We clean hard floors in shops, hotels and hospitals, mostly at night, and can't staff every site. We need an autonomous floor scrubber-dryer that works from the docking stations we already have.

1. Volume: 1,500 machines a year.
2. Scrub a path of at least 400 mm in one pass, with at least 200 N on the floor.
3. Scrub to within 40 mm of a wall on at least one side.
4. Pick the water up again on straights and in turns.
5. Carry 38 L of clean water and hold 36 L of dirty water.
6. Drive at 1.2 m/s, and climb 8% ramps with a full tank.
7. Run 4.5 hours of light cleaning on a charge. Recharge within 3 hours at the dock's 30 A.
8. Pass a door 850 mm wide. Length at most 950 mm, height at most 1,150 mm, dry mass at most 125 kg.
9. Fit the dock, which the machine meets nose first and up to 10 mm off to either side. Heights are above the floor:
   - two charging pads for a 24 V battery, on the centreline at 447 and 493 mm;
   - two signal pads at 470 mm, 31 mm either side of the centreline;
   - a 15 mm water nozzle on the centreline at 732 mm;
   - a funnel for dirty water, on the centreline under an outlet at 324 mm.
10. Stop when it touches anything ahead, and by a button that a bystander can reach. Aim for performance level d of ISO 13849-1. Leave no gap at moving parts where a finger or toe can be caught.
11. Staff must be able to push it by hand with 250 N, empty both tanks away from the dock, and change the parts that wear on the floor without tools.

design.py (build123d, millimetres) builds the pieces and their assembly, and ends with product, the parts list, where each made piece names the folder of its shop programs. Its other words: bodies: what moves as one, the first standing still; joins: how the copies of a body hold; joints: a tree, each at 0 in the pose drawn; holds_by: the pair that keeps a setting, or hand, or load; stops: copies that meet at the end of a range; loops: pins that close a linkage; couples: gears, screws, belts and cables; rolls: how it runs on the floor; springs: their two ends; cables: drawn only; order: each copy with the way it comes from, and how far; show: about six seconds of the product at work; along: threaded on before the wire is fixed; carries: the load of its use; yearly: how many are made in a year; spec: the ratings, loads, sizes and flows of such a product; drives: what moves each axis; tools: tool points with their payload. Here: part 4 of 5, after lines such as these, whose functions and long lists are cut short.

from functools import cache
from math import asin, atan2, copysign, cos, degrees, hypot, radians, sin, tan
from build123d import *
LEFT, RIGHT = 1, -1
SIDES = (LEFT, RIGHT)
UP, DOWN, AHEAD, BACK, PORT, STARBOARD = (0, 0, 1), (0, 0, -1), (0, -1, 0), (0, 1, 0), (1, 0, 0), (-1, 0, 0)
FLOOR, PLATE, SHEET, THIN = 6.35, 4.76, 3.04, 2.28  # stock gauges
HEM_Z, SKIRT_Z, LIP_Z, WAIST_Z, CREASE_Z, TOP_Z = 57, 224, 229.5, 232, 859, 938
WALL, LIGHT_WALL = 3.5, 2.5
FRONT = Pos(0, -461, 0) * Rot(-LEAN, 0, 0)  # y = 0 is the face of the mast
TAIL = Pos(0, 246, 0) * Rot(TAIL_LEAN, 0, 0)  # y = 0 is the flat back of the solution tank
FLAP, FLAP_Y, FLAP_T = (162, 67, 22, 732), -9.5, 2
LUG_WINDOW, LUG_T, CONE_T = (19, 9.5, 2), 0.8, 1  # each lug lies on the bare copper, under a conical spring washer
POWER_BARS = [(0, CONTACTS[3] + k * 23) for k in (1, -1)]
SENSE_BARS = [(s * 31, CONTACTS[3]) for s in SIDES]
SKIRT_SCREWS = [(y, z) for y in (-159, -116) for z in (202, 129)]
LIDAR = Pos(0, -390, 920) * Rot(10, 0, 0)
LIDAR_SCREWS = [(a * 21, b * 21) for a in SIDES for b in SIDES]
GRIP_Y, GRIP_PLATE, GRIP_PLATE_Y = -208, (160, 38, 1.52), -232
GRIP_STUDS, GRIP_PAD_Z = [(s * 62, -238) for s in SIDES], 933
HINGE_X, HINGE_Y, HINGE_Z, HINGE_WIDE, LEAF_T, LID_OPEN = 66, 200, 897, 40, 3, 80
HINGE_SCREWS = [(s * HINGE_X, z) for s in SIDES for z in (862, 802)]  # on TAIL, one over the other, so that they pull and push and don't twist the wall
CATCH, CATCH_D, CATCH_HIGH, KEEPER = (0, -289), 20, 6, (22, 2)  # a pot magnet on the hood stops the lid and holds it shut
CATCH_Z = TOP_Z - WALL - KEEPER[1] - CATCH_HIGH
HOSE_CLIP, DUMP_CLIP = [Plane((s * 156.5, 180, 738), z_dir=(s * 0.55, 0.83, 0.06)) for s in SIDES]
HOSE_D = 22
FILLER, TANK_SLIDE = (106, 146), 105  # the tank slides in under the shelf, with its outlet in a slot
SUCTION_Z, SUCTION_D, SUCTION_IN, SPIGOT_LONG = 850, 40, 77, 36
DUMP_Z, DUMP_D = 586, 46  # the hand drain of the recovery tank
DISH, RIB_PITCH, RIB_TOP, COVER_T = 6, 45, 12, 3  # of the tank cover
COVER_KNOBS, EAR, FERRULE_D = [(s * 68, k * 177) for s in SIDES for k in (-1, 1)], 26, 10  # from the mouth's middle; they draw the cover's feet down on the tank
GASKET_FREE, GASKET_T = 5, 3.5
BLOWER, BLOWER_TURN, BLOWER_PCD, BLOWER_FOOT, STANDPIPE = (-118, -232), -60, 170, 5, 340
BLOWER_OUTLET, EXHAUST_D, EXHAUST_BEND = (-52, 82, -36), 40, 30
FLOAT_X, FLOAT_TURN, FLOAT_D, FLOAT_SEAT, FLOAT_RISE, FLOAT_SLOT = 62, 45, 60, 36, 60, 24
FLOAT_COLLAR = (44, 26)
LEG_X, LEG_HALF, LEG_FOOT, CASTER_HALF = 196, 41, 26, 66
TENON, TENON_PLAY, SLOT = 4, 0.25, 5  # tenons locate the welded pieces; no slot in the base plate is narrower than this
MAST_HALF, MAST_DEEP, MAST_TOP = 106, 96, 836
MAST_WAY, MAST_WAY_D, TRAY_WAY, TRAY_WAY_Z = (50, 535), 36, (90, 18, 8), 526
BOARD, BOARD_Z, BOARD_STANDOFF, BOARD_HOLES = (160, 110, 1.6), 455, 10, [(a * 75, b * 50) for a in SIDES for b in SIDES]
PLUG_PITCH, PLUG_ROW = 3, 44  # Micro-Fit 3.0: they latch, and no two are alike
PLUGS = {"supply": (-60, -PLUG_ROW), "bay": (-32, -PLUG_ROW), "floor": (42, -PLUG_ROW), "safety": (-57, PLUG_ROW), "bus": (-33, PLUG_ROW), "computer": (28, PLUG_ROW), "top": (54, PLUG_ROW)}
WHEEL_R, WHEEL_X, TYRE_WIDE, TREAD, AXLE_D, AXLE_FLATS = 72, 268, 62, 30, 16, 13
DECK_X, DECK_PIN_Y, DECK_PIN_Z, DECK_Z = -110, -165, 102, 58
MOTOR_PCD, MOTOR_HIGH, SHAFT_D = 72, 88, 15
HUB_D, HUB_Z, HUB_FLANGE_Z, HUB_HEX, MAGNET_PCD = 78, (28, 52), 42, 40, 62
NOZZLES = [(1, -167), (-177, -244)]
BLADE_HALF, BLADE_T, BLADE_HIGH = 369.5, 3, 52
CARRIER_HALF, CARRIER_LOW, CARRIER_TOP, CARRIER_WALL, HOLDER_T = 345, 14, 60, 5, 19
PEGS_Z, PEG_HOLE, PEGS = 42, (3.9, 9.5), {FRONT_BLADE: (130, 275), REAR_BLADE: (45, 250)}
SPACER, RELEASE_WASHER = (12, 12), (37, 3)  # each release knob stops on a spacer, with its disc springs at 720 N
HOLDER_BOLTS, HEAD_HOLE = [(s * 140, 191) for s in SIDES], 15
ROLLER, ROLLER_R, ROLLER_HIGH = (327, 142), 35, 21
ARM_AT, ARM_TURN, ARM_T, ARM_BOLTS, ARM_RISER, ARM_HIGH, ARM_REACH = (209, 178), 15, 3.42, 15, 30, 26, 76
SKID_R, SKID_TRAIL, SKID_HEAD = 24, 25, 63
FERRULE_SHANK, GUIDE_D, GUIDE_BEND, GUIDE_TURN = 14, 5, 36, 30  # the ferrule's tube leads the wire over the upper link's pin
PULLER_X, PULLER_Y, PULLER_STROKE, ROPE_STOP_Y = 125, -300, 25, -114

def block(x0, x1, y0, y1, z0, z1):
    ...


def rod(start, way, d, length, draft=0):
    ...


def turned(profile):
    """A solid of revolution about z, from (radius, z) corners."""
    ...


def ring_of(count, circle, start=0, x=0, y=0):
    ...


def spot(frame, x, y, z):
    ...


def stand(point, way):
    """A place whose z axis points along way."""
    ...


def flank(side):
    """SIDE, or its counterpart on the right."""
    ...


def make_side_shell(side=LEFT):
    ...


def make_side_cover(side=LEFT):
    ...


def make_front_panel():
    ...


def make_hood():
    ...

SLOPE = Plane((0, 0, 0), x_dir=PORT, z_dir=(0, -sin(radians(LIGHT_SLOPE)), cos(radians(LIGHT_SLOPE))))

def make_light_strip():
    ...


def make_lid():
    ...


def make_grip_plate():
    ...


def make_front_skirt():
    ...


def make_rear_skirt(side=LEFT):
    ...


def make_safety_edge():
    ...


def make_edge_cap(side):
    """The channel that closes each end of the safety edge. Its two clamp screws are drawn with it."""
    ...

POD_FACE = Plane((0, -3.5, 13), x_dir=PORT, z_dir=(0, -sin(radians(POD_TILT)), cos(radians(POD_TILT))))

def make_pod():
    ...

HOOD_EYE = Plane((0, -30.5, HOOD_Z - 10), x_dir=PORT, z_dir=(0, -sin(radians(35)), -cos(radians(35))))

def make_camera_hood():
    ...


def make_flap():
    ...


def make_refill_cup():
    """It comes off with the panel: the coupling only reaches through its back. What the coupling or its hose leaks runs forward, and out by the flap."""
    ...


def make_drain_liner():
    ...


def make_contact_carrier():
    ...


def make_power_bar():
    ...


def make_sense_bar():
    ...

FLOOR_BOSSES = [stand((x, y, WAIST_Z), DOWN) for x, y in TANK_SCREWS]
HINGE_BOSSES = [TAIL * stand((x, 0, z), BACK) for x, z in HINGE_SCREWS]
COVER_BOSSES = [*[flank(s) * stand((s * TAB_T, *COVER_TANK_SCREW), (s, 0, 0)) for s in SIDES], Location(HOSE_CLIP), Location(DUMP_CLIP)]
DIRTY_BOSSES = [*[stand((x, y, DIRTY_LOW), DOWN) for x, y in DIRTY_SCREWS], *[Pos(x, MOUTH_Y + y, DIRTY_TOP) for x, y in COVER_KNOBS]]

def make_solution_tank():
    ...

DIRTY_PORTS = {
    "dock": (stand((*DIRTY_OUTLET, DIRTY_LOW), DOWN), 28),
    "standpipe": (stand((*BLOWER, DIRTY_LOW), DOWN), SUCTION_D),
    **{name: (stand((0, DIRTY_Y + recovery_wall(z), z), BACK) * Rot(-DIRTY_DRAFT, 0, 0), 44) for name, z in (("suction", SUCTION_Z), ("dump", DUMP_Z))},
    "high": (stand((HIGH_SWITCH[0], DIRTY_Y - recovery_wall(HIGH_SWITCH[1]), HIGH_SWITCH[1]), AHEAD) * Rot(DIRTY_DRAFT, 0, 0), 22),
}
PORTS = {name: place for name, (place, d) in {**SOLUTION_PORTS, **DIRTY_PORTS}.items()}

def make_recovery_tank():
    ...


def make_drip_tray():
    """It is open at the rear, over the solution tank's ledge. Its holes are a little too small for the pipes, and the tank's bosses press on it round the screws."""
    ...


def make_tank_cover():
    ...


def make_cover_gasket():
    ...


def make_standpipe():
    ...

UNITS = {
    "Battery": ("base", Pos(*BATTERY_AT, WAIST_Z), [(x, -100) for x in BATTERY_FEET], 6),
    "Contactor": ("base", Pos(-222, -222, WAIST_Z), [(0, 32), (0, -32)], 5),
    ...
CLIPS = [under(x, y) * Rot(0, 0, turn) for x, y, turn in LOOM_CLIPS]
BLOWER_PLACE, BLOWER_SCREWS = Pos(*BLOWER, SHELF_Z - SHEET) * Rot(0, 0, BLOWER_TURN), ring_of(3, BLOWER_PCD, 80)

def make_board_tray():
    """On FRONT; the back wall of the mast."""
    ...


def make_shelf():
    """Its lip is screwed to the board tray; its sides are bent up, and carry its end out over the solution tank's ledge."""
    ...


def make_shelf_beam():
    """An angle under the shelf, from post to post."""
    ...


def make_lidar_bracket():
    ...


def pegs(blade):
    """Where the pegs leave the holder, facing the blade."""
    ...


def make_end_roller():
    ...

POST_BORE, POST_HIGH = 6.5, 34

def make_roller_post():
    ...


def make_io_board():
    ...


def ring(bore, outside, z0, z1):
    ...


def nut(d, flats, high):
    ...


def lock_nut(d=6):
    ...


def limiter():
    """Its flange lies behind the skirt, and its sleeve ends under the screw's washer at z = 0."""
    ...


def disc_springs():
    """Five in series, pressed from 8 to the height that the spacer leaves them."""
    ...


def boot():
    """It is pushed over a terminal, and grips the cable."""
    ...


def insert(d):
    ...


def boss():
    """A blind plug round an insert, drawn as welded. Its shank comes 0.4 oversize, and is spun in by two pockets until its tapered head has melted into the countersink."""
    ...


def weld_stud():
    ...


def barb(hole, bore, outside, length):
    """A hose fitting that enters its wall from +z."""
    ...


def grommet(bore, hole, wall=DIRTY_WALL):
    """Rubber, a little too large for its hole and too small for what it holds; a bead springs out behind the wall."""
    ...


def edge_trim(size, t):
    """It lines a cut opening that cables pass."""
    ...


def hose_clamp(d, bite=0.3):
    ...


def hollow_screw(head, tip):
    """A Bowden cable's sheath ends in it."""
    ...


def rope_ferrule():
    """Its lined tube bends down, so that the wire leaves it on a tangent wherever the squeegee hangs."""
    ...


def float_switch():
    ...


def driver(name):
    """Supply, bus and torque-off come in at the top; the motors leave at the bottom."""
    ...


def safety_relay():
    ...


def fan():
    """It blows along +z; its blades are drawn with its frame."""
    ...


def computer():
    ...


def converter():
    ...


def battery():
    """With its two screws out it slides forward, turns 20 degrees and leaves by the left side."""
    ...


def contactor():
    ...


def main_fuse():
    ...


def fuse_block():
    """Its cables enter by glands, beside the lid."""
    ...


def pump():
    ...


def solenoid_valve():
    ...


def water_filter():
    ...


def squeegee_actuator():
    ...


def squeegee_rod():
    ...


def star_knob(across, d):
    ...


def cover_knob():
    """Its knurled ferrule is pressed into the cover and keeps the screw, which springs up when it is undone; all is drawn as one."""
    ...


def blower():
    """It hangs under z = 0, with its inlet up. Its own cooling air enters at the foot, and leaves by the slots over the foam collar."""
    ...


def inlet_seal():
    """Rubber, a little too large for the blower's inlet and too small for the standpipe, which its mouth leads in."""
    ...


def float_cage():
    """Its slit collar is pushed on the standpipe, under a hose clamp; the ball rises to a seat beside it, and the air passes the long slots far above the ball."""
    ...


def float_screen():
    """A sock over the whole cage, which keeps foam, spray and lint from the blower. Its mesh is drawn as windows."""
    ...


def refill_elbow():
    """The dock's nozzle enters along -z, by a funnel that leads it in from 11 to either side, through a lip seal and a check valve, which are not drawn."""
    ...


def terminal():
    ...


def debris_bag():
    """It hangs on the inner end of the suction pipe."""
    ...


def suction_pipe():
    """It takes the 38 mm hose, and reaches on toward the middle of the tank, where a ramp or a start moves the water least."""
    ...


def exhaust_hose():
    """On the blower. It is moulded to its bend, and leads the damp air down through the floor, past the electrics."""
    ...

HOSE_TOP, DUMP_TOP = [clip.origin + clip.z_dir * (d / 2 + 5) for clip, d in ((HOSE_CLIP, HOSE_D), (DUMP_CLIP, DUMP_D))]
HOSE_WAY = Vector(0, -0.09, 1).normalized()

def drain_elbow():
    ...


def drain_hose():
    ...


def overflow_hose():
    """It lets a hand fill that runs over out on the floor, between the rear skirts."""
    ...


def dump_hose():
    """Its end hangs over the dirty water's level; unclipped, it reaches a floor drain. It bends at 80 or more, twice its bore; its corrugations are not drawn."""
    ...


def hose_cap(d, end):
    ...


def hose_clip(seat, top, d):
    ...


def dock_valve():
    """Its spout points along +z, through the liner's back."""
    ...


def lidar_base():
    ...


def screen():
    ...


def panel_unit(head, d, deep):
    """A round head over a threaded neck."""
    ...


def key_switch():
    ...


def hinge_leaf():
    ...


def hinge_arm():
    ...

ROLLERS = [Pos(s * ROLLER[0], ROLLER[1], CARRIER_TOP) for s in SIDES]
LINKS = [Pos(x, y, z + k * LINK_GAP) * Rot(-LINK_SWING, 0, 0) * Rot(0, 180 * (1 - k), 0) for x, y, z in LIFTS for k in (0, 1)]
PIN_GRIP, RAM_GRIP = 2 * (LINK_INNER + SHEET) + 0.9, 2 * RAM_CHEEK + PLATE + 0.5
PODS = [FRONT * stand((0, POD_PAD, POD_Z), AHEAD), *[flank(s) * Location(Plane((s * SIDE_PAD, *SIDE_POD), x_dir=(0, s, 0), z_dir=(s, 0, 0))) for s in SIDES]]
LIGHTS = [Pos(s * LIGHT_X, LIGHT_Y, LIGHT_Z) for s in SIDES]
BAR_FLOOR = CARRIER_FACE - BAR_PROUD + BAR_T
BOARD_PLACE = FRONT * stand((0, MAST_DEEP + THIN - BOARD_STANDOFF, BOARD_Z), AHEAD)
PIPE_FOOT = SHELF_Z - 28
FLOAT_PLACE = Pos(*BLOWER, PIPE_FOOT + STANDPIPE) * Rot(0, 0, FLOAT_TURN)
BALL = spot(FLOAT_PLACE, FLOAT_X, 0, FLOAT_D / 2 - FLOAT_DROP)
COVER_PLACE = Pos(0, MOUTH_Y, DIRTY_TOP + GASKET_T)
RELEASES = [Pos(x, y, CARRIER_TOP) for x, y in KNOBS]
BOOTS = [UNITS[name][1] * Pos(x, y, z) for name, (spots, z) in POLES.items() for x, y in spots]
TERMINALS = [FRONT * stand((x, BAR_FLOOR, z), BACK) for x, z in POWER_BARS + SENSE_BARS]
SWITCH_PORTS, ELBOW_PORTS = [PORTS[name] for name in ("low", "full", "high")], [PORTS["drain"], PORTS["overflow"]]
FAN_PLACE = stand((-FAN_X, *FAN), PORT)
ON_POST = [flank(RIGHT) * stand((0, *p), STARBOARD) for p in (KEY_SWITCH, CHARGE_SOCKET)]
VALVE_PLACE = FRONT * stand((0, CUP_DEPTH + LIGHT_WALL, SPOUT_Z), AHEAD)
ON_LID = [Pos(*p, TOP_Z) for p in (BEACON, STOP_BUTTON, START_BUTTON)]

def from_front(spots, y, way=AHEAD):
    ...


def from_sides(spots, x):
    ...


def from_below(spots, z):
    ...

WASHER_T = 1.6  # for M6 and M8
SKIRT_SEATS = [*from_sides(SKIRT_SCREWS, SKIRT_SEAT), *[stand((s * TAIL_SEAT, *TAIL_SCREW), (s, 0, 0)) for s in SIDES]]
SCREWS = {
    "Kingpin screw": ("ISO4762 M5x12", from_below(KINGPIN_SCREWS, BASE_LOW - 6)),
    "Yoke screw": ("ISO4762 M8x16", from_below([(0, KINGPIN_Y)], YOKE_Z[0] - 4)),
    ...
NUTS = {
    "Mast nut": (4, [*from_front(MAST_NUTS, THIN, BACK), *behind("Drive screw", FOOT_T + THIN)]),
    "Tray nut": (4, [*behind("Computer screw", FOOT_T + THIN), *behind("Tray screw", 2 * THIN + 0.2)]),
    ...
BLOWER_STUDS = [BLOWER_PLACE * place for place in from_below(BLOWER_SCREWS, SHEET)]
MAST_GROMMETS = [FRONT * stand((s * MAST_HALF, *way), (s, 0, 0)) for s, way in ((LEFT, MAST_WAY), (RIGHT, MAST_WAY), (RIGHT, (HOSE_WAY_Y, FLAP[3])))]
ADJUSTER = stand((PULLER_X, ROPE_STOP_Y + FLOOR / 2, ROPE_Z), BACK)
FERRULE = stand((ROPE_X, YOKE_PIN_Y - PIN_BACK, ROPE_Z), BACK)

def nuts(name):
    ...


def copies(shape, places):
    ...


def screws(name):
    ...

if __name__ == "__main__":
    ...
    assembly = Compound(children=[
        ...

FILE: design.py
        *copies(ring(8.4, SPACER[0], 0, SPACER[1]), RELEASES),  # Release spacer
        *copies(ring(13, RELEASE_WASHER[0], 0, RELEASE_WASHER[1]), [p * Pos(0, 0, SHEET) for p in RELEASES]),  # Release washer
        *copies(disc_springs(), [p * Pos(0, 0, SHEET + RELEASE_WASHER[1]) for p in RELEASES]),  # Disc springs
        *copies(star_knob(40, 8), [p * Pos(0, 0, SPACER[1]) for p in RELEASES]),  # Release knob
        *copies(make_end_roller(), ROLLERS),  # End roller
        *copies(make_roller_post(), ROLLERS),  # Roller post
        *copies(rod((0, 0, 0), DOWN, 6, 52), [p * Pos(0, 0, 44.3) for p in ROLLERS]),  # Roller stud
        *copies(ring(6.4, 18, 0, 1.6), [p * Pos(0, 0, POST_HIGH) for p in ROLLERS]),  # Roller washer
        *copies(star_knob(30, 6), [p * Pos(0, 0, POST_HIGH + 1.6) for p in ROLLERS]),  # Roller knob
        UNITS["Squeegee actuator"][1] * squeegee_actuator(),  # Squeegee actuator-1
        UNITS["Squeegee actuator"][1] * squeegee_rod(),  # Squeegee rod-1
        ADJUSTER * hollow_screw(9, -11),  # Rope adjuster-1
        ADJUSTER * nut(6, 10, 5.2),  # Adjuster nut-1
        FERRULE * rope_ferrule(),  # Rope ferrule-1
        FERRULE * stand((0, 0, -SHEET), DOWN) * lock_nut(),  # Ferrule nut-1
        *copies(ring(8.4, 16, 0, WASHER_T), from_below(HOLDER_BOLTS, BLADE_HIGH - HOLDER_T)),  # Knob washer
        *screws("Kingpin screw"),  # Kingpin screw
        *screws("Yoke screw"),  # Yoke screw
        *screws("Arm bolt"),  # Arm bolt
        *screws("Knob bolt"),  # Knob bolt
        *screws("Holder bolt"),  # Holder bolt
        # electrics
        UNITS["Battery"][1] * battery(),  # Battery-1
        UNITS["Contactor"][1] * contactor(),  # Contactor-1
        UNITS["Main fuse"][1] * main_fuse(),  # Main fuse-1
        UNITS["Fuse block"][1] * fuse_block(),  # Fuse block-1
        *copies(boot(), BOOTS),  # Terminal boot
        UNITS["Wheel drive"][1] * driver("Wheel drive"),  # Wheel drive-1
        UNITS["Brush drive"][1] * driver("Brush drive"),  # Brush drive-1
        UNITS["Safety relay"][1] * safety_relay(),  # Safety relay-1
        ON_POST[0] * key_switch(),  # Key switch-1
        ON_POST[1] * panel_unit([(15, 0), (15, 8), (14, 8), (14, 16, 2), (4, 16.5)], 22, 32),  # Charge socket-1
        *copies(nut(22, 27, 4), [p * stand((0, 0, -SHEET), DOWN) for p in ON_POST]),  # Socket nut
        FAN_PLACE * fan(),  # Fan-1
        *screws("Fan screw"),  # Fan screw
        UNITS["Computer"][1] * computer(),  # Computer-1
        UNITS["Converter"][1] * converter(),  # Converter-1
        FRONT * make_board_tray(),  # Board tray-1
        *nuts("Tray nut"),  # Tray nut
        *nuts("Lip nut"),  # Lip nut
        FRONT * stand((0, MAST_DEEP + THIN, TRAY_WAY_Z), BACK) * edge_trim(TRAY_WAY, THIN),  # Tray trim-1
        BOARD_PLACE * make_io_board(),  # IO board-1
        *copies(ring(3, 4.2, 0, BOARD_STANDOFF), [BOARD_PLACE * Pos(x, y, -BOARD_STANDOFF) for x, y in BOARD_HOLES]),  # Board standoff
        *screws("Unit screw"),  # Unit screw
        *screws("Battery screw"),  # Battery screw
        *screws("Drive screw"),  # Drive screw
        *screws("Computer screw"),  # Computer screw
        *screws("Board screw"),  # Board screw
        *screws("Tray screw"),  # Tray screw
        # clean water
        Location() * make_solution_tank(),  # Solution tank-1
        *copies(boss(), FLOOR_BOSSES + DIRTY_BOSSES),  # Tank boss
        *copies(insert(6), FLOOR_BOSSES + DIRTY_BOSSES),  # Tank insert
        *copies(boss(), HINGE_BOSSES),  # Hinge boss
        *copies(insert(5), HINGE_BOSSES),  # Hinge insert
        *copies(boss(), COVER_BOSSES),  # Cover boss
        *copies(insert(4), COVER_BOSSES),  # Cover insert
        PORTS["outlet"] * barb(16, 5.5, 8, 26),  # Outlet barb-1
        PORTS["inlet"] * barb(22, 15, 19, 22),  # Inlet barb-1
        *copies(float_switch(), SWITCH_PORTS),  # Level switch
        *copies(grommet(16, 22), SWITCH_PORTS),  # Switch seal
        *copies(drain_elbow(), ELBOW_PORTS),  # Drain elbow
        PORTS["filler"] * turned([(1, -10), (23.5, -10), (25.3, -6.5), (24.6, -5.4), (24.6, 0), (28, 0), (28, 10, 3), (1, 12)]),  # Filler cap-1
        Location() * drain_hose(),  # Drain hose-1
        PORTS["overflow"] * overflow_hose(),  # Overflow hose-1
        *copies(hose_clamp(HOSE_D), [port * stand((21, 0, 17), PORT) * Rot(0, 0, 90) for port in ELBOW_PORTS]),  # Drain clamp
        Location(Plane(HOSE_TOP, z_dir=HOSE_WAY)) * hose_cap(HOSE_D, 40),  # Hose cap-1
        Location() * hose_clip(HOSE_CLIP, HOSE_TOP, HOSE_D),  # Hose clip-1
        UNITS["Filter"][1] * water_filter(),  # Filter-1
        UNITS["Pump"][1] * pump(),  # Pump-1
        UNITS["Solenoid valve"][1] * solenoid_valve(),  # Solenoid valve-1
        *screws("Tank screw"),  # Tank screw
        *screws("Clip screw"),  # Clip screw
        # dirty water and vacuum
        Location() * make_shelf(),  # Shelf-1
        Location() * make_shelf_beam(),  # Shelf beam-1
        Location() * make_drip_tray(),  # Drip tray-1
        BLOWER_PLACE * blower(),  # Blower-1
        BLOWER_PLACE * ring(81, 140, -140, -85),  # Foam collar-1
        BLOWER_PLACE * inlet_seal(),  # Blower gasket-1
        BLOWER_PLACE * exhaust_hose(),  # Exhaust hose-1
        BLOWER_PLACE * stand(Vector(BLOWER_OUTLET) - Vector(0, 12, 0), BACK) * Rot(0, 0, 180) * hose_clamp(EXHAUST_D),  # Exhaust clamp-1
        Location() * make_recovery_tank(),  # Recovery tank-1
        PORTS["dock"] * barb(28, 20, 25, 26),  # Drain barb-1
        Pos(*BLOWER, PIPE_FOOT) * make_standpipe(),  # Standpipe-1
        FLOAT_PLACE * float_cage(),  # Float cage-1
        FLOAT_PLACE * Pos(0, 0, 2 - FLOAT_COLLAR[1]) * Rot(0, 0, 90) * hose_clamp(FLOAT_COLLAR[0], 0),  # Cage clamp-1
        FLOAT_PLACE * Pos(FLOAT_X, 0) * float_screen(),  # Float screen-1
        Pos(BALL) * Solid.make_sphere(FLOAT_D / 2),  # Float ball-1
        PORTS["suction"] * suction_pipe(),  # Suction pipe-1
        PORTS["dump"] * barb(DIRTY_PORTS["dump"][1], 35, 40, SPIGOT_LONG),  # Dump barb-1
        Location() * dump_hose(),  # Dump hose-1
        PORTS["dump"] * Pos(0, 0, 16) * Rot(0, 0, -90) * hose_clamp(DUMP_D),  # Dump clamp-1
        Location(Plane(DUMP_TOP, z_dir=HOSE_WAY)) * hose_cap(DUMP_D, 90),  # Dump cap-1
        Location() * hose_clip(DUMP_CLIP, DUMP_TOP, DUMP_D),  # Dump clip-1
        PORTS["suction"] * Pos(0, 0, 8 - SUCTION_IN) * Rot(90, 0, 0) * debris_bag(),  # Debris bag-1
        COVER_PLACE * Pos(0, 0, -GASKET_FREE) * make_cover_gasket(),  # Cover gasket-1
        COVER_PLACE * make_tank_cover(),  # Tank cover-1
        *copies(cover_knob(), [COVER_PLACE * Pos(x, y, COVER_T) for x, y in COVER_KNOBS]),  # Cover knob
        FRONT * make_drain_liner(),  # Drain liner-1
        VALVE_PLACE * dock_valve(),  # Dock valve-1
        VALVE_PLACE * Pos(0, 0, LIGHT_WALL) * nut(26.4, 32, 6),  # Valve nut-1
        *copies(rod((0, 0, 0), UP, 5, 16), BLOWER_STUDS),  # Blower stud
        *copies(lock_nut(5), [stud * Pos(0, 0, SHEET + BLOWER_FOOT) for stud in BLOWER_STUDS]),  # Blower nut
        *screws("Shelf screw"),  # Shelf screw
        *screws("Recovery screw"),  # Recovery screw
        *screws("Lip screw"),  # Lip screw
        *screws("Liner screw"),  # Liner screw
        # front
        FRONT * make_contact_carrier(),  # Contact carrier-1
        *copies(make_power_bar(), from_front(POWER_BARS, BAR_FLOOR)),  # Power bar
        *copies(make_sense_bar(), from_front(SENSE_BARS, BAR_FLOOR)),  # Sense bar
        *copies(terminal(), TERMINALS),  # Ring terminal
        *copies(ring(4.3, 9, LUG_T, LUG_T + CONE_T), TERMINALS),  # Lug washer
        FRONT * make_front_panel(),  # Front panel-1
        FRONT * stand((0, FLAP_Y + FLAP_T, FLAP[3]), AHEAD) * make_flap(),  # Flap-1
        FRONT * make_refill_cup(),  # Refill cup-1
        UNITS["Refill elbow"][1] * refill_elbow(),  # Refill elbow-1
        *screws("Coupling screw"),  # Coupling screw
        FRONT * make_camera_hood(),  # Camera hood-1
        FRONT * Location(HOOD_EYE) * block(-42, 42, -6, 7, -15, -2.6),  # Depth camera-1
        *copies(make_pod(), PODS),  # Pod
        *copies(turned([(0, -10), (6.95, -10), (6.95, 5.3), (5, 5.3), (4, 4.3), (0, 5.5)]), [pod * Location(POD_FACE) for pod in PODS]),  # Camera
        Location() * make_hood(),  # Hood-1
        Pos(*CATCH, CATCH_Z) * (rod((0, 0, 0), UP, CATCH_D, CATCH_HIGH) + rod((0, 0, 0), DOWN, 4, 9)),  # Lid magnet-1
        stand((*CATCH, CATCH_Z - LIGHT_WALL), DOWN) * ring(4.3, 9, 0, 0.8),  # Magnet washer-1
        stand((*CATCH, CATCH_Z - LIGHT_WALL - 0.8), DOWN) * lock_nut(4),  # Magnet nut-1
        *copies(make_light_strip(), LIGHTS),  # Light strip
        *copies(block(-4, 4, -30, 30, -4.6, -2.6), [p * Location(SLOPE) for p in LIGHTS]),  # LED strip
        Location() * make_lidar_bracket(),  # Lidar bracket-1
        LIDAR * lidar_base(),  # Lidar base-1
        LIDAR * turned([(0, 21), (45.5, 21), (44.5, 82), (0, 82)]),  # Lidar window-1
        LIDAR * turned([(0, 82), (45, 82), (45, 93, 1.5), (0, 94)]),  # Lidar cap-1
        *screws("Bar screw"),  # Bar screw
        *screws("Lug screw"),  # Lug screw
        *screws("Carrier screw"),  # Carrier screw
        *screws("Flap screw"),  # Flap screw
        *screws("Hood screw"),  # Hood screw
        *screws("Pod screw"),  # Pod screw
        *screws("Lidar screw"),  # Lidar screw
        *screws("Bracket screw"),  # Bracket screw
        *screws("Upper panel screw"),  # Upper panel screw
        *screws("Lower panel screw"),  # Lower panel screw
        # sides and skirts
        Location() * make_side_shell(LEFT),  # Left shell-1
        Location() * make_side_shell(RIGHT),  # Right shell-1
        flank(LEFT) * make_side_cover(LEFT),  # Left cover-1
        flank(RIGHT) * make_side_cover(RIGHT),  # Right cover-1
        Location() * make_front_skirt(),  # Front skirt-1
        Location() * make_rear_skirt(LEFT),  # Left skirt-1
        Location() * make_rear_skirt(RIGHT),  # Right skirt-1
        Location() * make_safety_edge(),  # Safety edge-1
        Location() * make_edge_cap(LEFT),  # Left edge cap-1
        Location() * make_edge_cap(RIGHT),  # Right edge cap-1
        *screws("Tongue screw"),  # Tongue screw
        *screws("Cover screw"),  # Cover screw
        *copies(limiter(), SKIRT_SEATS),  # Skirt limiter
        *copies(ring(6.4, 12, 0, WASHER_T), SKIRT_SEATS),  # Skirt washer
        *screws("Skirt screw"),  # Skirt screw
        *screws("Tail screw"),  # Tail screw
        # lid
        Location() * make_lid(),  # Lid-1
        Pos(*CATCH, CATCH_Z + CATCH_HIGH) * rod((0, 0, 0), UP, *KEEPER),  # Lid keeper-1
        Pos(0, GRIP_PLATE_Y, TOP_Z - GRIP_PLATE[2]) * make_grip_plate(),  # Grip plate-1
        *copies(weld_stud(), from_below(GRIP_STUDS, TOP_Z - GRIP_PLATE[2])),  # Grip stud
        *copies(ring(4.3, 9, 0, 0.8), from_below(GRIP_STUDS, GRIP_PAD_Z)),  # Grip washer
        *copies(lock_nut(4), from_below(GRIP_STUDS, GRIP_PAD_Z - 0.8)),  # Grip nut
        Location() * screen(),  # Screen-1
        ON_LID[0] * panel_unit([(31, 0), (31, 1.5), (21, 3), (21, 6)], 22, 22),  # Beacon base-1
        ON_LID[0] * turned([(0, 6), (23, 6), (23, 42, 3), (0, 43)]),  # Beacon lens-1
        ON_LID[1] * panel_unit([(13, 0), (13, 2), (11.5, 2), (11.5, 9)], 22, 38),  # Stop switch-1
        ON_LID[1] * turned([(0, 9), (11, 9), (15, 12), (15, 17, 2), (0, 18)]),  # Stop head-1
        ON_LID[2] * panel_unit([(12, 0), (11, 2), (8, 2.5)], 19, 28),  # Start button-1
        *copies(nut(22, 27, 4), [p * stand((0, 0, -WALL), DOWN) for p in ON_LID[:2]]),  # Panel nut
        ON_LID[2] * stand((0, 0, -WALL), DOWN) * nut(19, 22, 3),  # Button nut-1
        *copies(hinge_leaf(), [Pos(s * HINGE_X, 0, 0) for s in SIDES]),  # Hinge leaf
        *copies(hinge_arm(), [Pos(s * HINGE_X, 0, 0) for s in SIDES]),  # Hinge arm
        *screws("Screen screw"),  # Screen screw
        *screws("Lid screw"),  # Lid screw
        *copies(ring(5.3, 10, 0, 1), [TAIL * stand((x, LEAF_T, z), BACK) for x, z in HINGE_SCREWS]),  # Hinge washer
        *screws("Hinge screw"),  # Hinge screw
    ])


# ---------------------------------------------------------------- the product

BLACK, GRAPHITE, TANK_GREY, FRAME_COAT, STEEL = "#2a2a2b plastic", "#5c5f66 paint", "#444445 plastic", "black paint", "stainless steel"
S235, INOX = "mild steel S235", "stainless steel 304"


def made(material, finish, *names, **more):
    return {name: {"folder": name.lower().replace(" ", "_"), "material": material, "finish": finish, **more} for name in names}


def bought(what, finish, material, threads=None, **grams):
    """One unit; its parts with their grams."""
    return {name.replace("_", " "): {"bought": what, "finish": finish, "material": material, "grams": g, **({"threads": threads} if threads and not k else {})} for k, (name, g) in enumerate(grams.items())}


def thread(d, pitch, z0, z1, spots=((0, 0),), male=False):
    return [{"male": male, "d": d, "pitch": pitch, "from": [x, y, z0], "to": [x, y, z1]} for x, y in spots]


HUB_MOTOR = "5.5 inch hub servo motor 24 V 200 W with 1024 line encoder, stainless axle, sealed ball bearings and brake"
GEARMOTOR = "geared brushless motor 24 V 200 W 11:1, 270 rpm, with Hall sensors and lip seal"
ACTUATOR, PULLER = "linear actuator 24 V 750 N, 50 mm stroke, self-locking, with end switches", f"linear actuator 24 V 750 N, {PULLER_STROKE} mm stroke, foot mounted, with end switches"
BIG_CASTER, SKID = "swivel plate caster 75 mm, polyurethane, 100 kg, with 8 mm ball-lock pin as axle", "swivel caster 48 mm with M8 stem"
LIDAR_UNIT, BEACON_UNIT, STOP_UNIT = "32 beam 3D lidar 12 V 12 W, Ethernet", "amber LED beacon 24 V 2 W", "emergency stop button 22 mm, two opening contacts 24 V 3 A"
HINGE, FLOAT_VALVE, EDGE = "friction torque hinge 6 N m, cranked, with slotted leaves", "float shut-off for 40 mm pipe, with long cage and 60 mm ball", "safety edge 24 V, 8k2 monitored, with end caps, self-adhesive"
DISC = "9 inch disc brush with hexagon socket and steel ring"
BOSS = "blind spin-weld boss with tapered head and moulded-in M{} insert"
SEAT = LEG_X + PLATE - WHEEL_X

PIECES = {
    **made(S235, FRAME_COAT, "Base plate", "Side rail", "Cross rail", "Wheel leg", "Caster bracket", "Deck bracket", "Tail tab", "Rope stop", "Swing stop", "Bumper stay", "Bumper bar", "Battery bridge", "Hanger", "Mast", "Left post", "Right post", "Shelf", "Lidar bracket"),
    **made(S235, FRAME_COAT, "Mast bridge", "Shelf beam", "Fender plate", "Fender wall", "Fender post"),
    **made(S235, "zinc steel", "Board tray"),
    **made(INOX, STEEL, "Link", "Deck plate", "Deck tower", "Deck lug", "Yoke", "Squeegee mount", "Squeegee tower", "Hose stub", "Spring", "Squeegee spring"),
    **made(INOX, STEEL, "Caster arm", threads=thread(8, 1.25, ARM_HIGH + ARM_T, ARM_HIGH, [(0, ARM_REACH)])),
    **made(INOX, "white paint", "Grip plate"),
    **made("stainless steel 303", STEEL, "Kingpin", "Roller post"),
    **made("aluminium 6061-T6", "aluminium", "Brush hub"),
    **made("aluminium A356", "#a9abad paint", "Squeegee carrier", threads=thread(6, 1, CARRIER_TOP, BLADE_HIGH, [(s * ROLLER[0], ROLLER[1]) for s in SIDES])),
    **made("copper", "nickel", "Power bar", "Sense bar"),
    **made("ABS", GRAPHITE, "Left shell", "Right shell"),
    **made("ABS", "#313236 paint", "Hood"),
    **made("ABS", BLACK, "Front panel", "Left cover", "Right cover", "Pod", "Camera hood", "Refill cup", "Tank cover"),
    **made("ABS", "#141414 plastic", "Drain liner"),
    **made("ABS", "#363637 plastic", "Front skirt", "Left skirt", "Right skirt"),
    **made("ABS", "#4b4b4c plastic", "Lid"),
    **made("PC", "#19f0f0 plastic", "Light strip"),
    **made("PA6-GF30 V0", "#1c1c1c plastic", "Contact carrier"),
    **made("PP", BLACK, "Brush guard"),
    **made("acetal (POM)", "#b4b5b6 plastic", "End roller"),
    **made("HDPE", TANK_GREY, "Solution tank", "Recovery tank", "Standpipe", "Blade holder"),
    **made("rubber NR", "#c0262b rubber", "Front blade", "Rear blade"),
    **made("rubber EPDM", "#303031 rubber", "Flap", "Drip tray"),
    **made("foam", "black rubber", "Cover gasket"),
    **made("FR4", "green", "IO board"),
    **{name: {"bought": standard, "finish": "blackened steel" if name.split()[-2] in ("panel", "Cover", "Skirt", "Tail", "Liner") else STEEL} for name, (standard, places) in SCREWS.items()},
    **{name: {"bought": standard} for name, standard in {
        "Skirt standoff": "STANDOFF M6x8", "Board standoff": "STANDOFF M3x10", "Blower stud": "STUD M5x16", "Roller stud": "ROD M6x52", "Peg": "ISO2338 4x12", "Magnet": "MAGNET 12x4",
        "Axle washer": "ISO7089 M16", "Knob washer": "ISO7089 M8", "Grip washer": "ISO7089 M4", "Magnet washer": "ISO7089 M4", "Guard washer": "ISO7089 M5", "Hinge washer": "ISO7089 M5", "Link clip": "DIN6799 8", "Actuator clip": "DIN6799 5", "Adjuster nut": "ISO4032 M6",
        "Axle nut": "ISO7040 M16", "Arm nut": "ISO7040 M6", "Ferrule nut": "ISO7040 M6", "Caster nut": "ISO7040 M6", "Guard nut": "ISO7040 M5", "Blower nut": "ISO7040 M5", "Grip nut": "ISO10511 M4", "Magnet nut": "ISO10511 M4"}.items()},
    **{name: {"bought": f"CLINCH M{d}"} for name, (d, places) in NUTS.items()},
    "Skirt washer": {"bought": "ISO7089 M6", "finish": "blackened steel"},
    # A motor, actuator, caster, sensor or other unit is one solid for each part that moves or shows, under its main material
    **bought(HUB_MOTOR, STEEL, STEEL, thread(AXLE_D, 2, SEAT - 5, SEAT - 28, male=True), Hub_stator=1500),
    **bought(HUB_MOTOR, "#2c2c2d paint", "aluminium", Hub_rotor=1000),
    **bought(HUB_MOTOR, "#454546 rubber", "polyurethane", Tyre=420),
    **bought(BIG_CASTER, "zinc steel", "steel", Caster_plate=200, Caster_fork=220),
    **bought(BIG_CASTER, "dark grey plastic", "polyurethane", Caster_wheel=150),
    **bought(SKID, STEEL, STEEL, thread(8, 1.25, SKID_HEAD + 2, SKID_HEAD + 40, male=True), Skid_stem=60, Skid_fork=40),
    **bought(SKID, "grey plastic", "polyurethane", Skid_wheel=25),
    **bought("flanged polymer plain bearing 10 x 12 x 4", "dark grey plastic", "PA6", Link_bush=0.5),
    **bought("flanged polymer plain bearing 22 x 25 x 4", "dark grey plastic", "PA6", Yoke_bush=0.8),
    **bought("clevis pin 10 x 74 with clip groove, stainless", STEEL, STEEL, Link_pin=48),
    **bought("clevis pin 6 x 29 with clip groove, stainless", STEEL, STEEL, Actuator_pin=7),
    **bought(ACTUATOR, "aluminium", "aluminium", Deck_actuator=750, Deck_rod=120),
    **bought(PULLER, "aluminium", "aluminium", Squeegee_actuator=720, Squeegee_rod=100),
    **bought(GEARMOTOR, "black paint", "aluminium", thread(6, 1, DECK_Z + SHEET, DECK_Z + SHEET + 12, ring_of(4, MOTOR_PCD, 45)), Brush_motor=3000),
    **bought(GEARMOTOR, "steel", "steel", thread(6, 1, HUB_Z[0] + 1, HUB_Z[0] + 18), Brush_shaft=130),
    **bought("parallel key DIN 6885 5 x 5 x 18", "steel", "steel", Key=3.5),
    **bought("washer DIN 440 M6, 22 x 2", STEEL, STEEL, Hub_washer=5.5),
    **bought("washer DIN 440 M8, 28 x 3", STEEL, STEEL, Yoke_washer=13),
    **bought("conical spring washer DIN 6796 M4, drawn flat", STEEL, STEEL, Lug_washer=0.4),
    **bought("stainless weld stud ISO 13918 PT M4 x 12", STEEL, STEEL, thread(4, 0.7, 1.5, 12, male=True), Grip_stud=1.2),
    **bought("washer ISO 7093 M6, 18 x 1.6", STEEL, STEEL, Roller_washer=3),
    **bought(DISC, "#303030 plastic", "PP", Brush=700),
    **bought(DISC, "zinc steel", "steel", Brush_ring=40),
    **bought("push-in rubber hose nozzle 8 mm", "black rubber", "rubber EPDM", Nozzle=2),
    **bought("five-lobe knob 30 mm, M8", "black plastic", "PA6", thread(8, 1.25, 0, 17), Lock_knob=14),
    **bought("five-lobe knob 30 mm, M6", "black plastic", "PA6", thread(6, 1, 0, 17), Roller_knob=14),
    **bought("five-lobe knob 40 mm, M8", "black plastic", "PA6", thread(8, 1.25, 0, 17), Release_knob=24),
    **bought("spacer sleeve 8.4 x 12 x 12, stainless", STEEL, STEEL, Release_spacer=5.5),
    **bought("washer ISO 7093 M12, 37 x 3", STEEL, STEEL, Release_washer=22),
    **bought("five disc springs DIN 2093 B25, 25 x 12.2 x 0.9, stainless, in series: 8 high when free", STEEL, STEEL, Disc_springs=13),

    **bought("press-in captive panel screw M6 with knurled knob, stainless", "black plastic", STEEL, thread(6, 1, -6, -15, male=True), Cover_knob=12),
    **bought("headed compression limiter for M6, 9 x 2.8, stainless", STEEL, STEEL, Skirt_limiter=3.3),
    **bought("pot magnet 20 x 6 with M4 stud, 40 N on its keeper", "nickel", "steel", thread(4, 0.7, 0, -9, male=True), Lid_magnet=15),
    **bought("self-adhesive keeper disc 22 x 2", "nickel", "steel", Lid_keeper=6),
    **bought("terminal boot for M8 studs, EPDM", "black rubber", "rubber EPDM", Terminal_boot=2),
    **bought("clip-on edge profile with 16 mm wiper lip, EPDM, 275 mm", "#333334 rubber", "rubber EPDM", Wiper=26),
    **bought("LiFePO4 battery 24 V 80 Ah with protection board, thermistor, remote isolator, sealed plugs, wake input and a fused charge port that a pilot voltage switches on", "#24508c paint", "steel", Battery=18000),
    **bought("sealed contactor 100 A, 24 V coil, with mirror contact", "black plastic", "PA6", Contactor=190),
    **bought("sealed two-channel safety relay 24 V 3 W, PL d, for a stop button and two 8k2 safety edges", "#e0b400 plastic", "PA6", Safety_relay=170),
    **bought("key switch 22 mm, 24 V 3 A, three positions", STEEL, STEEL, thread(22, 1, 0, -14, male=True), Key_switch=55),
    **bought("charging socket 22 mm, 24 V 30 A with pilot pin and cap", "black plastic", "PA6", thread(22, 1, 0, -14, male=True), Charge_socket=30),
    **bought("fan 80 x 25, 24 V 4 W, 25 L/s, IP55", "black plastic", "PA6", Fan=85),
    **bought("MIDI fuse 80 A in a sealed holder", "red plastic", "PA6", Main_fuse=60),
    **bought("six-way fuse box 100 A, IP67, with gasketed lid, cable glands, minus bar and two unswitched ways", "black plastic", "PA6", Fuse_block=220),
    **bought("two-channel servo driver 24 V, 2 x 15 A, 30 A peak, CAN, with inrush limiter, safe torque off and brake release input", "black paint", "aluminium", Wheel_drive=420),
    **bought("two-channel brushless driver 24 V, 2 x 12 A, 25 A peak, CAN, with inrush limiter and safe torque off", "black paint", "aluminium", Brush_drive=420),
    **bought("sealed navigation computer 12 V 30 W with inertial unit, Wi-Fi and 4G", "aluminium", "aluminium", Computer=900),
    **bought("DC converter 24 V to 12 V 120 W", "aluminium", "aluminium", Converter=220),
    **bought(BOSS.format(6), "brass", "brass", thread(6, 1, 0, -13), Tank_insert=6),
    **bought(BOSS.format(6), TANK_GREY, "HDPE", Tank_boss=2),
    **bought(BOSS.format(5), "brass", "brass", thread(5, 0.8, 0, -13), Hinge_insert=7),
    **bought(BOSS.format(5), TANK_GREY, "HDPE", Hinge_boss=2),
    **bought(BOSS.format(4), "brass", "brass", thread(4, 0.7, 0, -13), Cover_insert=8),
    **bought(BOSS.format(4), TANK_GREY, "HDPE", Cover_boss=2),
    **bought("spin-weld tank fitting, 8 mm barb", "white plastic", "HDPE", Outlet_barb=4),
    **bought("spin-weld tank fitting, 19 mm barb", "white plastic", "HDPE", Inlet_barb=5),
    **bought("spin-weld tank fitting, 25 mm barb", "white plastic", "HDPE", Drain_barb=8),
    **bought("spin-weld tank fitting, 40 mm barb", "white plastic", "HDPE", Dump_barb=16),
    **bought("spin-weld tank fitting, 38 mm barb, with 70 mm of inner pipe", "white plastic", "HDPE", Suction_pipe=38),
    **bought("spin-weld tank elbow, 17 mm barb", "black plastic", "HDPE", Drain_elbow=9),
    **bought("side-entry float switch 24 V, 16 mm stem", "white plastic", "PP", Level_switch=20),
    **bought("tank grommet 16 mm, EPDM", "black rubber", "rubber EPDM", Switch_seal=2),
    **bought("vented push-in filler cap 48 mm", "#1f5fb0 rubber", "rubber EPDM", Filler_cap=35),
    **bought("dock water coupling with 40 mm funnel, lip seal, check valve and 19 mm elbow barb", "black plastic", "PP", Refill_elbow=50),
    **bought("drain hose 16 x 22, EPDM", "#333334 rubber", "rubber EPDM", Drain_hose=130),
    **bought("overflow hose 16 x 22, EPDM", "#333334 rubber", "rubber EPDM", Overflow_hose=65),
    **bought("corrugated dump hose 40 x 46 with plain cuffs, EPDM on a wire helix, least bend radius 60", "#333334 rubber", "rubber EPDM", Dump_hose=260),
    **bought("worm-drive hose clamp 40 to 60 mm, stainless", STEEL, STEEL, Dump_clamp=20),
    **bought("hose end cap 46 mm", "#333334 rubber", "rubber EPDM", Dump_cap=22),
    **bought("hose clip 46 mm", "#333334 plastic", "PA6", Dump_clip=16),
    **bought("worm-drive hose clamp 16 to 25 mm, stainless", STEEL, STEEL, Drain_clamp=12),
    **bought("hose end cap 22 mm", "#333334 rubber", "rubber", Hose_cap=8),
    **bought("hose clip 22 mm", "#333334 plastic", "PA6", Hose_clip=8),
    **bought("water filter with bowl and shut-off, 8 mm barbs", "white plastic", "PP", Filter=120),
    **bought("diaphragm metering pump 24 V 15 W, 1.5 L/min", "black plastic", "PA6", Pump=330),
    **bought("solenoid valve 24 V 5 W, two outlets", "black plastic", "PA6", Solenoid_valve=140),
    **bought("brushless bypass vacuum blower 24 V 300 W, 12 kPa, with built-in driver", "zinc steel", "steel", Blower=2100),
    **bought("acoustic foam sleeve 81 x 140 x 55", "dark grey rubber", "foam", Foam_collar=21),
    **bought("push-fit pipe seal 40 x 50 x 16, EPDM", "black rubber", "rubber EPDM", Blower_gasket=14),
    **bought("moulded 90 degree elbow hose 34 x 40, EPDM, legs 45 and 280", "black rubber", "rubber EPDM", Exhaust_hose=120),
    **bought("worm-drive hose clamp 32 to 50 mm, stainless", STEEL, STEEL, Exhaust_clamp=18),
    **bought("Bowden cable adjuster M6", "brass", "brass", thread(6, 1, 9, -11, male=True), Rope_adjuster=6),
    **bought("threaded Bowden cable ferrule M6 with lined 30 degree guide tube, stainless", STEEL, STEEL, thread(6, 1, 0, -FERRULE_SHANK, male=True), Rope_ferrule=9),
    **bought("push-on edge trim, 250 mm", "black rubber", "rubber EPDM", Floor_trim=4),
    **bought("push-on edge trim, 145 mm", "black rubber", "rubber EPDM", Side_trim=2.5),
    **bought("push-on edge trim, 200 mm", "black rubber", "rubber EPDM", Tray_trim=2),
    **bought("cable grommet 32 mm, EPDM", "black rubber", "rubber EPDM", Mast_grommet=3),
    **bought("screw-on cable clip 7 mm", "black plastic", "PA6", Loom_clip=2),
    **bought(FLOAT_VALVE, "white plastic", "PP", Float_cage=70),
    **bought(FLOAT_VALVE, "white plastic", "PP", Float_ball=22),
    **bought("worm-drive hose clamp 35 to 50 mm, stainless", STEEL, STEEL, Cage_clamp=18),
    **bought("push-on screen sock for the float cage, stainless mesh 0.3 on a PP frame", STEEL, "PP", Float_screen=16),
    **bought("perforated silicone debris bag with stretch collar", "white rubber", "silicone", Debris_bag=120),
    **bought("motorised ball valve G3/4 24 V 5 W that shuts without power, with 25 mm elbow", "#141414 plastic", "PA6", thread(26.4, 1.814, 0, 14, male=True), Dock_valve=380),
    **bought("back nut G3/4", "#141414 plastic", "PA6", thread(26.4, 1.814, 0, 6), Valve_nut=3),
    **bought("tinned copper ring terminal M4, 6 mm2", "zinc steel", "copper", Ring_terminal=2),
    **bought("depth camera module 5 V 2 W, USB", "black plastic", "aluminium", Depth_camera=35),
    **bought("wide-angle camera 5 V 1 W, USB, 14 mm barrel", "#101018 paint", "aluminium", Camera=8),
    **bought("LED strip 24 V 1 W, self-adhesive", "white plastic", "FR4", LED_strip=2),
    **bought(LIDAR_UNIT, "aluminium", "aluminium", thread(4, 0.7, 0, 8, LIDAR_SCREWS), Lidar_base=450, Lidar_cap=120),
    **bought(LIDAR_UNIT, "#141414 plastic", "PC", Lidar_window=330),
    **bought(EDGE, "#333334 rubber", "rubber EPDM", Safety_edge=150, Left_edge_cap=8, Right_edge_cap=8),
    **bought("short safety edge 24 V, 8k2 monitored, self-adhesive", "#333334 rubber", "rubber EPDM", Deck_edge=70),
    **bought("10.1 inch touchscreen 12 V 6 W with gasket", "#c9c9c9 paint", "glass", Screen=520),
    **bought(BEACON_UNIT, "#3a3a3a plastic", "PC", thread(22, 1, 0, -14, male=True), Beacon_base=25),
    **bought(BEACON_UNIT, "#e0a34e plastic", "PC", Beacon_lens=25),
    **bought(STOP_UNIT, STEEL, STEEL, thread(22, 1, 0, -14, male=True), Stop_switch=45),
    **bought(STOP_UNIT, "#c0262b plastic", "PC", Stop_head=8),
    **bought("start push button 19 mm, 24 V 3 A", "white plastic", "PC", thread(19, 1, 0, -14, male=True), Start_button=12),
    **bought("panel nut M22 x 1", "brass", "brass", thread(22, 1, 0, 4), Panel_nut=7),
    **bought("back nut M22 x 1", "brass", "brass", thread(22, 1, 0, 4), Socket_nut=7),
    **bought("panel nut M19 x 1", "brass", "brass", thread(19, 1, 0, 3), Button_nut=3),
    **bought(HINGE, "blackened steel", STEEL, Hinge_leaf=105, Hinge_arm=45),
}


def each(name, *numbers):
    return [f"{name}-{k}" for k in numbers or range(1, len(SCREWS[name][1]) + 1)]


def upto(name, last, first=1):
    return each(name, *range(first, last + 1))


def one(*names, k=1):
    return [f"{name}-{k}" for name in names]


def way_of(place, axis="z"):
    return list(getattr(Plane(place), axis + "_dir"))


def put(names, way=UP, travel=150):
    return {"put": names, "from": list(way), "travel": travel}


def one_by_one(name, places, travel=30, first=1):
    """Each copy comes in along its own axis."""
    return [put([f"{name}-{k}"], way_of(place), travel) for k, place in enumerate(places, first)]


def drive_in(name, *numbers, travel=None):
    ways = {}
    for k in numbers or range(1, len(SCREWS[name][1]) + 1):
        ways.setdefault(tuple(round(v, 6) for v in way_of(SCREWS[name][1][k - 1])), []).append(f"{name}-{k}")
    return [put(names, way, travel or float(SCREWS[name][0].split("x")[1]) + 5) for way, names in ways.items()]


def group(name, first, *steps):
    return {"group": name, "steps": [{"put": first}, *steps]}


def link_steps(k, way):
    """A link gets its four bushes from the inside."""
    bushes = upto("Link bush", 4 * k, 4 * k - 3)
    inward = [list(-s * Vector(way_of(LINKS[k - 1], "x"))) for s in SIDES]
    return [group(f"link {k}", each("Link", k), put(bushes[:2], inward[0], 10), put(bushes[2:], inward[1], 10)), put([f"@link {k}"], way, 60)]


def pod_steps(k):
    return [group(f"pod {k}", each("Pod", k), put(each("Camera", k), way_of(PODS[k - 1] * Location(POD_FACE)), 25)), put([f"@pod {k}"], way_of(PODS[k - 1]), 40), *drive_in("Pod screw", 2 * k - 1, 2 * k)]


def clinch(name, first=1, count=None):
    return one_by_one(name, NUTS[name][1][first - 1:][:count], 10, first)


def post_steps(k, side, hand):
    standoffs = one_by_one("Skirt standoff", from_sides(SKIRT_SCREWS, 0)[4 * k - 4:4 * k], first=4 * k - 3)
    return [group(f"{hand.lower()} post", one(f"{hand} post"), *clinch("Post nut", 3 * k - 2, 3), *clinch("Shelf nut", 2 * k - 1, 2), *standoffs), {"put": [f"@{hand.lower()} post"], "path": [[0, 0, 2 * TENON], [side * 60, 0, 0]]}]


def spin_in(bosses):
    return [put(one(f"{kind} boss", f"{kind} insert", k=k), way_of(place), 30) for kind, k, place in bosses]


def switch_steps(places, first):
    return [step for name in ("Switch seal", "Level switch") for step in one_by_one(name, places, 70, first)]


def hose_steps(hose, clamp, way, travel):
    """The clamp is threaded on first."""
    return [group(hose.lower(), one(hose), put([clamp], -Vector(way), 20)), put([f"@{hose.lower()}"], way, travel)]


LIMITERS = {"Front skirt": (1, 2, 5, 6), "Left skirt": (3, 4, 9), "Right skirt": (7, 8, 10)}


def limiter_steps(name):
    """They are pressed in from the inside."""
    return [put(each("Skirt limiter", k), -Vector(way_of(SKIRT_SEATS[k - 1])), 15) for k in LIMITERS[name]]


def pin_steps(kind, k, grip):
    return [put(each(f"{kind} pin", k), PORT, grip + 6), put(each(f"{kind} clip", k), UP, 20)]


FORE, AFT, MAST_UP = way_of(FRONT * stand((0, 0, 0), AHEAD)), way_of(FRONT * stand((0, 0, 0), BACK)), way_of(FRONT)
OUT = {s: way_of(flank(s) * stand((0, 0, 0), (s, 0, 0))) for s in SIDES}
HANDS = ((1, LEFT, "Left"), (2, RIGHT, "Right"))
FRAME_UNDER = [*upto("Side rail", 2), *upto("Wheel leg", 2), *one("Caster bracket", "Deck bracket", "Rope stop"), *upto("Tail tab", 2), *upto("Bumper stay", 2)]
FRAME_OVER = [*upto("Hanger", 2), *upto("Battery bridge", 2)]
BOSSES = [(kind, k, place) for kind, places in (("Tank", FLOOR_BOSSES), ("Hinge", HINGE_BOSSES), ("Cover", COVER_BOSSES)) for k, place in enumerate(places, 1)]
RECOVERY_BOSSES = [("Tank", k, place) for k, place in enumerate(DIRTY_BOSSES, len(FLOOR_BOSSES) + 1)]
PEG_PLACES = [p for blade in PEGS for p in pegs(blade)]

ORDER = [
    # the sheets get their nuts; the frame is welded and coated, and its cable ways are lined
    {"put": one("Base plate")}, put(one("Cross rail"), DOWN), put(FRAME_UNDER, DOWN), put(upto("Swing stop", 2), BACK, 20), put(one("Bumper bar"), DOWN), put(FRAME_OVER),
    group("mast", one("Mast"), *clinch("Mast nut"), put(one("Mast bridge"), AFT, 20)), put(["@mast"]), *[step for post in HANDS for step in post_steps(*post)],
    put([*one("Floor trim"), *upto("Side trim", 2)], UP, 15), *one_by_one("Mast grommet", MAST_GROMMETS, 15), put(upto("Loom clip", len(CLIPS)), DOWN, 30), *drive_in("Loom screw"),
    group("adjuster", one("Rope adjuster"), put(one("Adjuster nut"), AHEAD, 20)), put(["@adjuster"], BACK, 20),
    # what hangs under the floor
    group("fender", one("Fender plate"), put(one("Fender wall"), DOWN), put(upto("Fender post", 2)), put(one("Deck edge"), STARBOARD, 60)), put(["@fender"], DOWN), *drive_in("Fender screw"),
    put(one("Squeegee actuator", "Squeegee rod"), DOWN), put(one("Pump", "Filter"), DOWN), put(one("Contactor", "Main fuse", "Fuse block")), *drive_in("Unit screw", *range(1, 14), travel=70),
    put(one("Caster plate", "Caster fork", "Caster wheel"), DOWN), *drive_in("Caster screw"), put(upto("Caster nut", 4), UP, 15),
    put(one("Kingpin"), DOWN), *drive_in("Kingpin screw"), put(one("Deck actuator", "Deck rod"), DOWN, 120), *pin_steps("Actuator", 1, RAM_GRIP),
    # the squeegee's lift and the deck are built on a bench
    group(
        "squeegee lift", one("Yoke"), put(one("Rope ferrule"), BACK, 20), put(one("Ferrule nut"), AHEAD, 12), put(each("Yoke bush", 1), DOWN, 20), put(each("Yoke bush", 2), UP, 20), group("mount", one("Squeegee mount"), put(one("Squeegee tower", "Hose stub"))),
        *link_steps(3, DOWN), put(one("Squeegee spring"), UP, 80), *pin_steps("Link", 5, PIN_GRIP), put(["@mount"], DOWN, 130), *pin_steps("Link", 6, PIN_GRIP),
        *link_steps(4, UP), *pin_steps("Link", 7, PIN_GRIP), *pin_steps("Link", 8, PIN_GRIP),
    ),
    put(["@squeegee lift"], DOWN, 120), put(one("Yoke washer"), DOWN, 30), *drive_in("Yoke screw"),
    group(
        "deck", one("Deck plate"), put([*one("Deck tower"), *upto("Deck lug", 2)]), put(upto("Nozzle", 2)),
        *link_steps(1, UP), *pin_steps("Link", 2, PIN_GRIP), put(upto("Spring", 2), UP, 80), *link_steps(2, UP), *pin_steps("Link", 4, PIN_GRIP),
        *[put(one("Brush motor", "Brush shaft", k=k)) for k in (1, 2)], *drive_in("Motor screw"), put(one("Brush guard"), DOWN),
        put(upto("Guard washer", 4), DOWN, 10), *drive_in("Guard screw"), put(upto("Guard nut", 4), UP, 12), put(one("Wiper"), DOWN, 30), put(upto("Key", 2), PORT, 10),
        put(upto("Brush hub", 2), DOWN, 40), put(upto("Magnet", 6), DOWN, 30), put(upto("Hub washer", 2), DOWN, 30), *drive_in("Hub screw"),
    ),
    put(["@deck"], DOWN, 200), *pin_steps("Link", 1, PIN_GRIP), *pin_steps("Link", 3, PIN_GRIP), *pin_steps("Actuator", 2, RAM_GRIP),
    put(one("Solenoid valve"), DOWN, 230), *drive_in("Unit screw", 14, 15, travel=70),
    # the mast's fittings, the boards and the battery
    put(one("Drain liner"), FORE), *drive_in("Liner screw"), put(one("Dock valve"), AFT, 60), put(one("Valve nut"), FORE, 80),
    group("contacts", one("Contact carrier"), put([*upto("Power bar", 2), *upto("Sense bar", 2)], FORE, 30), *drive_in("Bar screw"), put(upto("Ring terminal", 4), AFT, 30), put(upto("Lug washer", 4), AFT, 30), *drive_in("Lug screw")),
    put(["@contacts"], FORE, 50), *drive_in("Carrier screw"),
    put(one("Refill elbow"), MAST_UP, 70), *drive_in("Coupling screw"), put(one("Wheel drive"), PORT), put(one("Brush drive", "Safety relay"), STARBOARD), *drive_in("Drive screw"),
    put(one("Key switch", "Charge socket"), OUT[RIGHT], 40), put(upto("Socket nut", 2), -Vector(OUT[RIGHT]), 40),
    group(
        "tray", one("Board tray"), *clinch("Tray nut"), *clinch("Lip nut"), put(upto("Board standoff", 4), FORE, 30), put(one("Tray trim"), AFT, 10),
        put(one("IO board", "Computer"), FORE, 80), put(one("Converter"), AFT, 50), *drive_in("Board screw"), *drive_in("Computer screw"),
    ),
    put(["@tray"], AFT, 100), *drive_in("Tray screw"), {"put": one("Battery"), "path": [[0, -12, 0], [0, 0, 20], [0, 550, 0]]}, *drive_in("Battery screw"), put(upto("Terminal boot", len(BOOTS)), UP, 20),
    # blower and tanks
    group(
        "shelf", one("Shelf"), put(upto("Blower stud", 3), UP, 20), put(one("Shelf beam"), DOWN),
        group("blower", one("Blower"), put(one("Blower gasket"), UP, 25), put(one("Foam collar"), DOWN, 100), *hose_steps("Exhaust hose", "Exhaust clamp-1", way_of(BLOWER_PLACE, "y"), 20)),
        put(["@blower"], DOWN, 50), put(upto("Blower nut", 3), DOWN, 15),
    ),
    {"put": ["@shelf"], "path": [[0, 1, 12], [0, 350, 0]]}, *drive_in("Shelf screw"), *drive_in("Lip screw"),
    group(
        "solution tank", one("Solution tank"), *spin_in(BOSSES), put(one("Outlet barb"), DOWN, 70), put(one("Inlet barb"), AHEAD, 70), *one_by_one("Drain elbow", ELBOW_PORTS, 70),
        *switch_steps(SWITCH_PORTS[:2], 1), put(one("Filler cap"), way_of(PORTS["filler"]), 70),
        put(one("Hose clip"), HOSE_CLIP.z_dir, 40), put(one("Dump clip"), DUMP_CLIP.z_dir, 40), *drive_in("Clip screw"),
        *hose_steps("Drain hose", "Drain clamp-1", PORT, 60), put(one("Hose cap"), HOSE_WAY, 40), *hose_steps("Overflow hose", "Drain clamp-2", way_of(PORTS["overflow"], "x"), 30),
    ),
    {"put": ["@solution tank"], "path": [[0, TANK_SLIDE, 0], [0, 0, 30], [0, 400, 0]]}, *drive_in("Tank screw"), put(one("Drip tray")),
    group(
        "recovery tank", one("Recovery tank"), *spin_in(RECOVERY_BOSSES), put(one("Drain barb"), DOWN, 40), put(one("Dump barb", "Suction pipe"), way_of(PORTS["dump"]), 90), *switch_steps(SWITCH_PORTS[2:], 3),
        put(one("Standpipe"), UP, 380), group("float", one("Float cage", "Float ball"), put(one("Cage clamp"), DOWN, 120), put(one("Float screen"), DOWN, 120)), put(["@float"], UP, 180),
    ),
    put(["@recovery tank"], UP, 420), *[{"put": each("Recovery screw", k), "path": path} for k, path in enumerate(([[0, 0, -20], [400, -100, 0]], [[0, 0, -40], [-200, -200, 0]]), 1)],
    group("dump", one("Dump hose"), put(one("Dump clamp"), -Vector(way_of(PORTS["dump"])), 20), put(one("Dump cap"), HOSE_WAY, 40)), put(["@dump"], way_of(PORTS["dump"]), 130),
    {"put": one("Debris bag"), "path": [[0, -30, 0], [0, 0, 220]]},
    group("cover", one("Tank cover"), put(one("Cover gasket"), DOWN, 30), put(upto("Cover knob", len(COVER_KNOBS)), UP, 25)), put(["@cover"]),
    # wheels
    *[step for k, s, hand in HANDS for step in (put(one("Hub stator", "Hub rotor", "Tyre", k=k), (s, 0, 0), 60), put(one("Axle washer", k=k), (-s, 0, 0), 40), put(one("Axle nut", k=k), (-s, 0, 0), 40))],
    # covers
    group(
        "hood", one("Hood"), put(upto("Light strip", 2)), put(upto("LED strip", 2), -SLOPE.z_dir, 30), put(one("Lidar bracket"), DOWN),
        put(one("Lidar base", "Lidar window", "Lidar cap"), way_of(LIDAR)), *drive_in("Lidar screw"), put(one("Lid magnet"), UP, 30), put(one("Magnet washer"), DOWN, 15), put(one("Magnet nut"), DOWN, 15),
    ),
    put(["@hood"], MAST_UP), *drive_in("Bracket screw"),
    group("left shell", one("Left shell"), *pod_steps(2)), group("right shell", one("Right shell"), *pod_steps(3), put(one("Fan"), PORT, 60), *drive_in("Fan screw")),
    *[step for k, s, hand in HANDS for step in (put([f"@{hand.lower()} shell"], OUT[s], 250), put(one(f"{hand} cover"), OUT[s], 40))],
    *drive_in("Tongue screw"), *drive_in("Cover screw"),
    group(
        "front", one("Front panel"), put(one("Flap"), AFT, 40), put(one("Refill cup"), AFT, 40), *drive_in("Flap screw"),
        group("eye", one("Camera hood"), put(one("Depth camera"), AFT, 50)), put(["@eye"], FORE, 50), *drive_in("Hood screw"), *pod_steps(1),
    ),
    put(["@front"], FORE), *drive_in("Upper panel screw"), *drive_in("Lower panel screw"),
    group("bumper", one("Front skirt"), *limiter_steps("Front skirt"), put(one("Safety edge", "Left edge cap", "Right edge cap"), DOWN, 40)), put(["@bumper"], AHEAD, 380),
    *[step for k, s, hand in HANDS for step in (group(f"{hand.lower()} skirt", one(f"{hand} skirt"), *limiter_steps(f"{hand} skirt")), put([f"@{hand.lower()} skirt"], (s, 0, 0), 250))],
    *one_by_one("Skirt washer", SKIRT_SEATS), *drive_in("Skirt screw"), *drive_in("Tail screw"),
    # lid
    group(
        "lid", one("Lid"), group("grip", one("Grip plate"), put(upto("Grip stud", 2), DOWN, 20)), put(["@grip"]), put(upto("Grip washer", 2), DOWN, 30), put(upto("Grip nut", 2), DOWN, 30),
        put(one("Screen", "Lid keeper"), DOWN, 60), *drive_in("Screen screw"),
        put(one("Beacon base", "Beacon lens")), put(one("Stop switch", "Stop head")), put(one("Start button")), put([*upto("Panel nut", 2), *one("Button nut")], DOWN, 60),
        *[put(one("Hinge leaf", "Hinge arm", k=k), DOWN, 60) for k in (1, 2)], *drive_in("Lid screw"),
    ),
    put(["@lid"], way_of(TAIL), 140), put(upto("Hinge washer", len(HINGE_SCREWS)), way_of(TAIL, "y"), 15), *drive_in("Hinge screw"),
    # the tools
    group(
        "blades", one("Blade holder"), *one_by_one("Peg", PEG_PLACES, 15), put(upto("Knob washer", 2), DOWN, 40), *drive_in("Holder bolt"), put(one("Front blade"), AHEAD, 20), put(one("Rear blade"), BACK, 20),
    ),
    group(
        "squeegee", one("Squeegee carrier"), *drive_in("Arm bolt", travel=70), *drive_in("Knob bolt", travel=70), put(upto("Caster arm", 2)), put(upto("Arm nut", 4)), put(["@blades"], DOWN, 70),
        *[put(one("Skid stem", "Skid fork", "Skid wheel", k=k), DOWN, 50) for k in (1, 2)], put(upto("Lock knob", 4)),
        *[put(upto(name, 2)) for name in ("Roller stud", "End roller", "Roller post", "Roller washer", "Roller knob")],
    ),
    put(["@squeegee"], DOWN, 130), *[put(upto(name, 2), UP, 30) for name in ("Release spacer", "Release washer", "Disc springs", "Release knob")],
    *[put(one("Brush", "Brush ring", k=k), DOWN, 60) for k in (1, 2)],
]


# ---------------------------------------------------------------- cables and hoses

RED, JACKET, SIGNAL, TUBE = "red rubber", "black rubber", "grey rubber", "#9fc4e0 plastic"


def lead(d, finish, *corners, bend=3.2):
    """A cable from corner to corner, bent at so many diameters; a corner is on the frame unless it names its body."""
    bodies, points = zip(*[(c[0], Vector(c[1])) if isinstance(tuple(c)[0], str) else ("frame", Vector(c)) for c in corners])
    ways = [(b - a).normalized() for a, b in zip(points, points[1:])]
    through = [(bodies[0], points[0], ways[0])]
    for body, p, a, b in zip(bodies[1:], points[1:], ways, ways[1:]):
        reach = bend * d * tan(radians(a.get_angle(b)) / 2)
        through += [(body, p - a * reach, a), (body, p + b * reach, b)]
    return {"d": d, "finish": finish, "through": [[body, list(p), list(way)] for body, p, way in [*through, (bodies[-1], points[-1], ways[-1])]]}


def run(d, finish, start, end, axes, *stops, to="frame", then=()):
    """A cable that is tied down square: it moves along each axis in turn, to a stop or, the last time, to its end; from there it may go on round further corners."""
    corners, stops, p = [start], list(stops), dict(zip("xyz", start))
    for k, axis in enumerate(axes[:-1], 1):
        p[axis] = stops.pop(0) if axis in axes[k:] else tuple(end)["xyz".index(axis)]
        corners.append(tuple(p.values()))
    return lead(d, finish, *corners, (to, end), *then)


def on(name, x, y, z):
    return spot(UNITS[name][1], x, y, z)


def plug(name, column=0, row=0):
    """Where a lead leaves its plug, in contacts from the middle."""
    return spot(BOARD_PLACE, PLUGS[name][0] + column * PLUG_PITCH, PLUGS[name][1] + row * PLUG_PITCH, BOARD[2])


def relay(x, end):
    """A socket of the safety relay: at its top, end is -1."""
    return on("Safety relay", x, end * 48, 16)


def tip(place, z, x=0, y=0):
    return spot(place, x, y, z)


NOZZLE_TOPS = [Vector(x, y, DECK_Z + SHEET + 20) for x, y in NOZZLES]
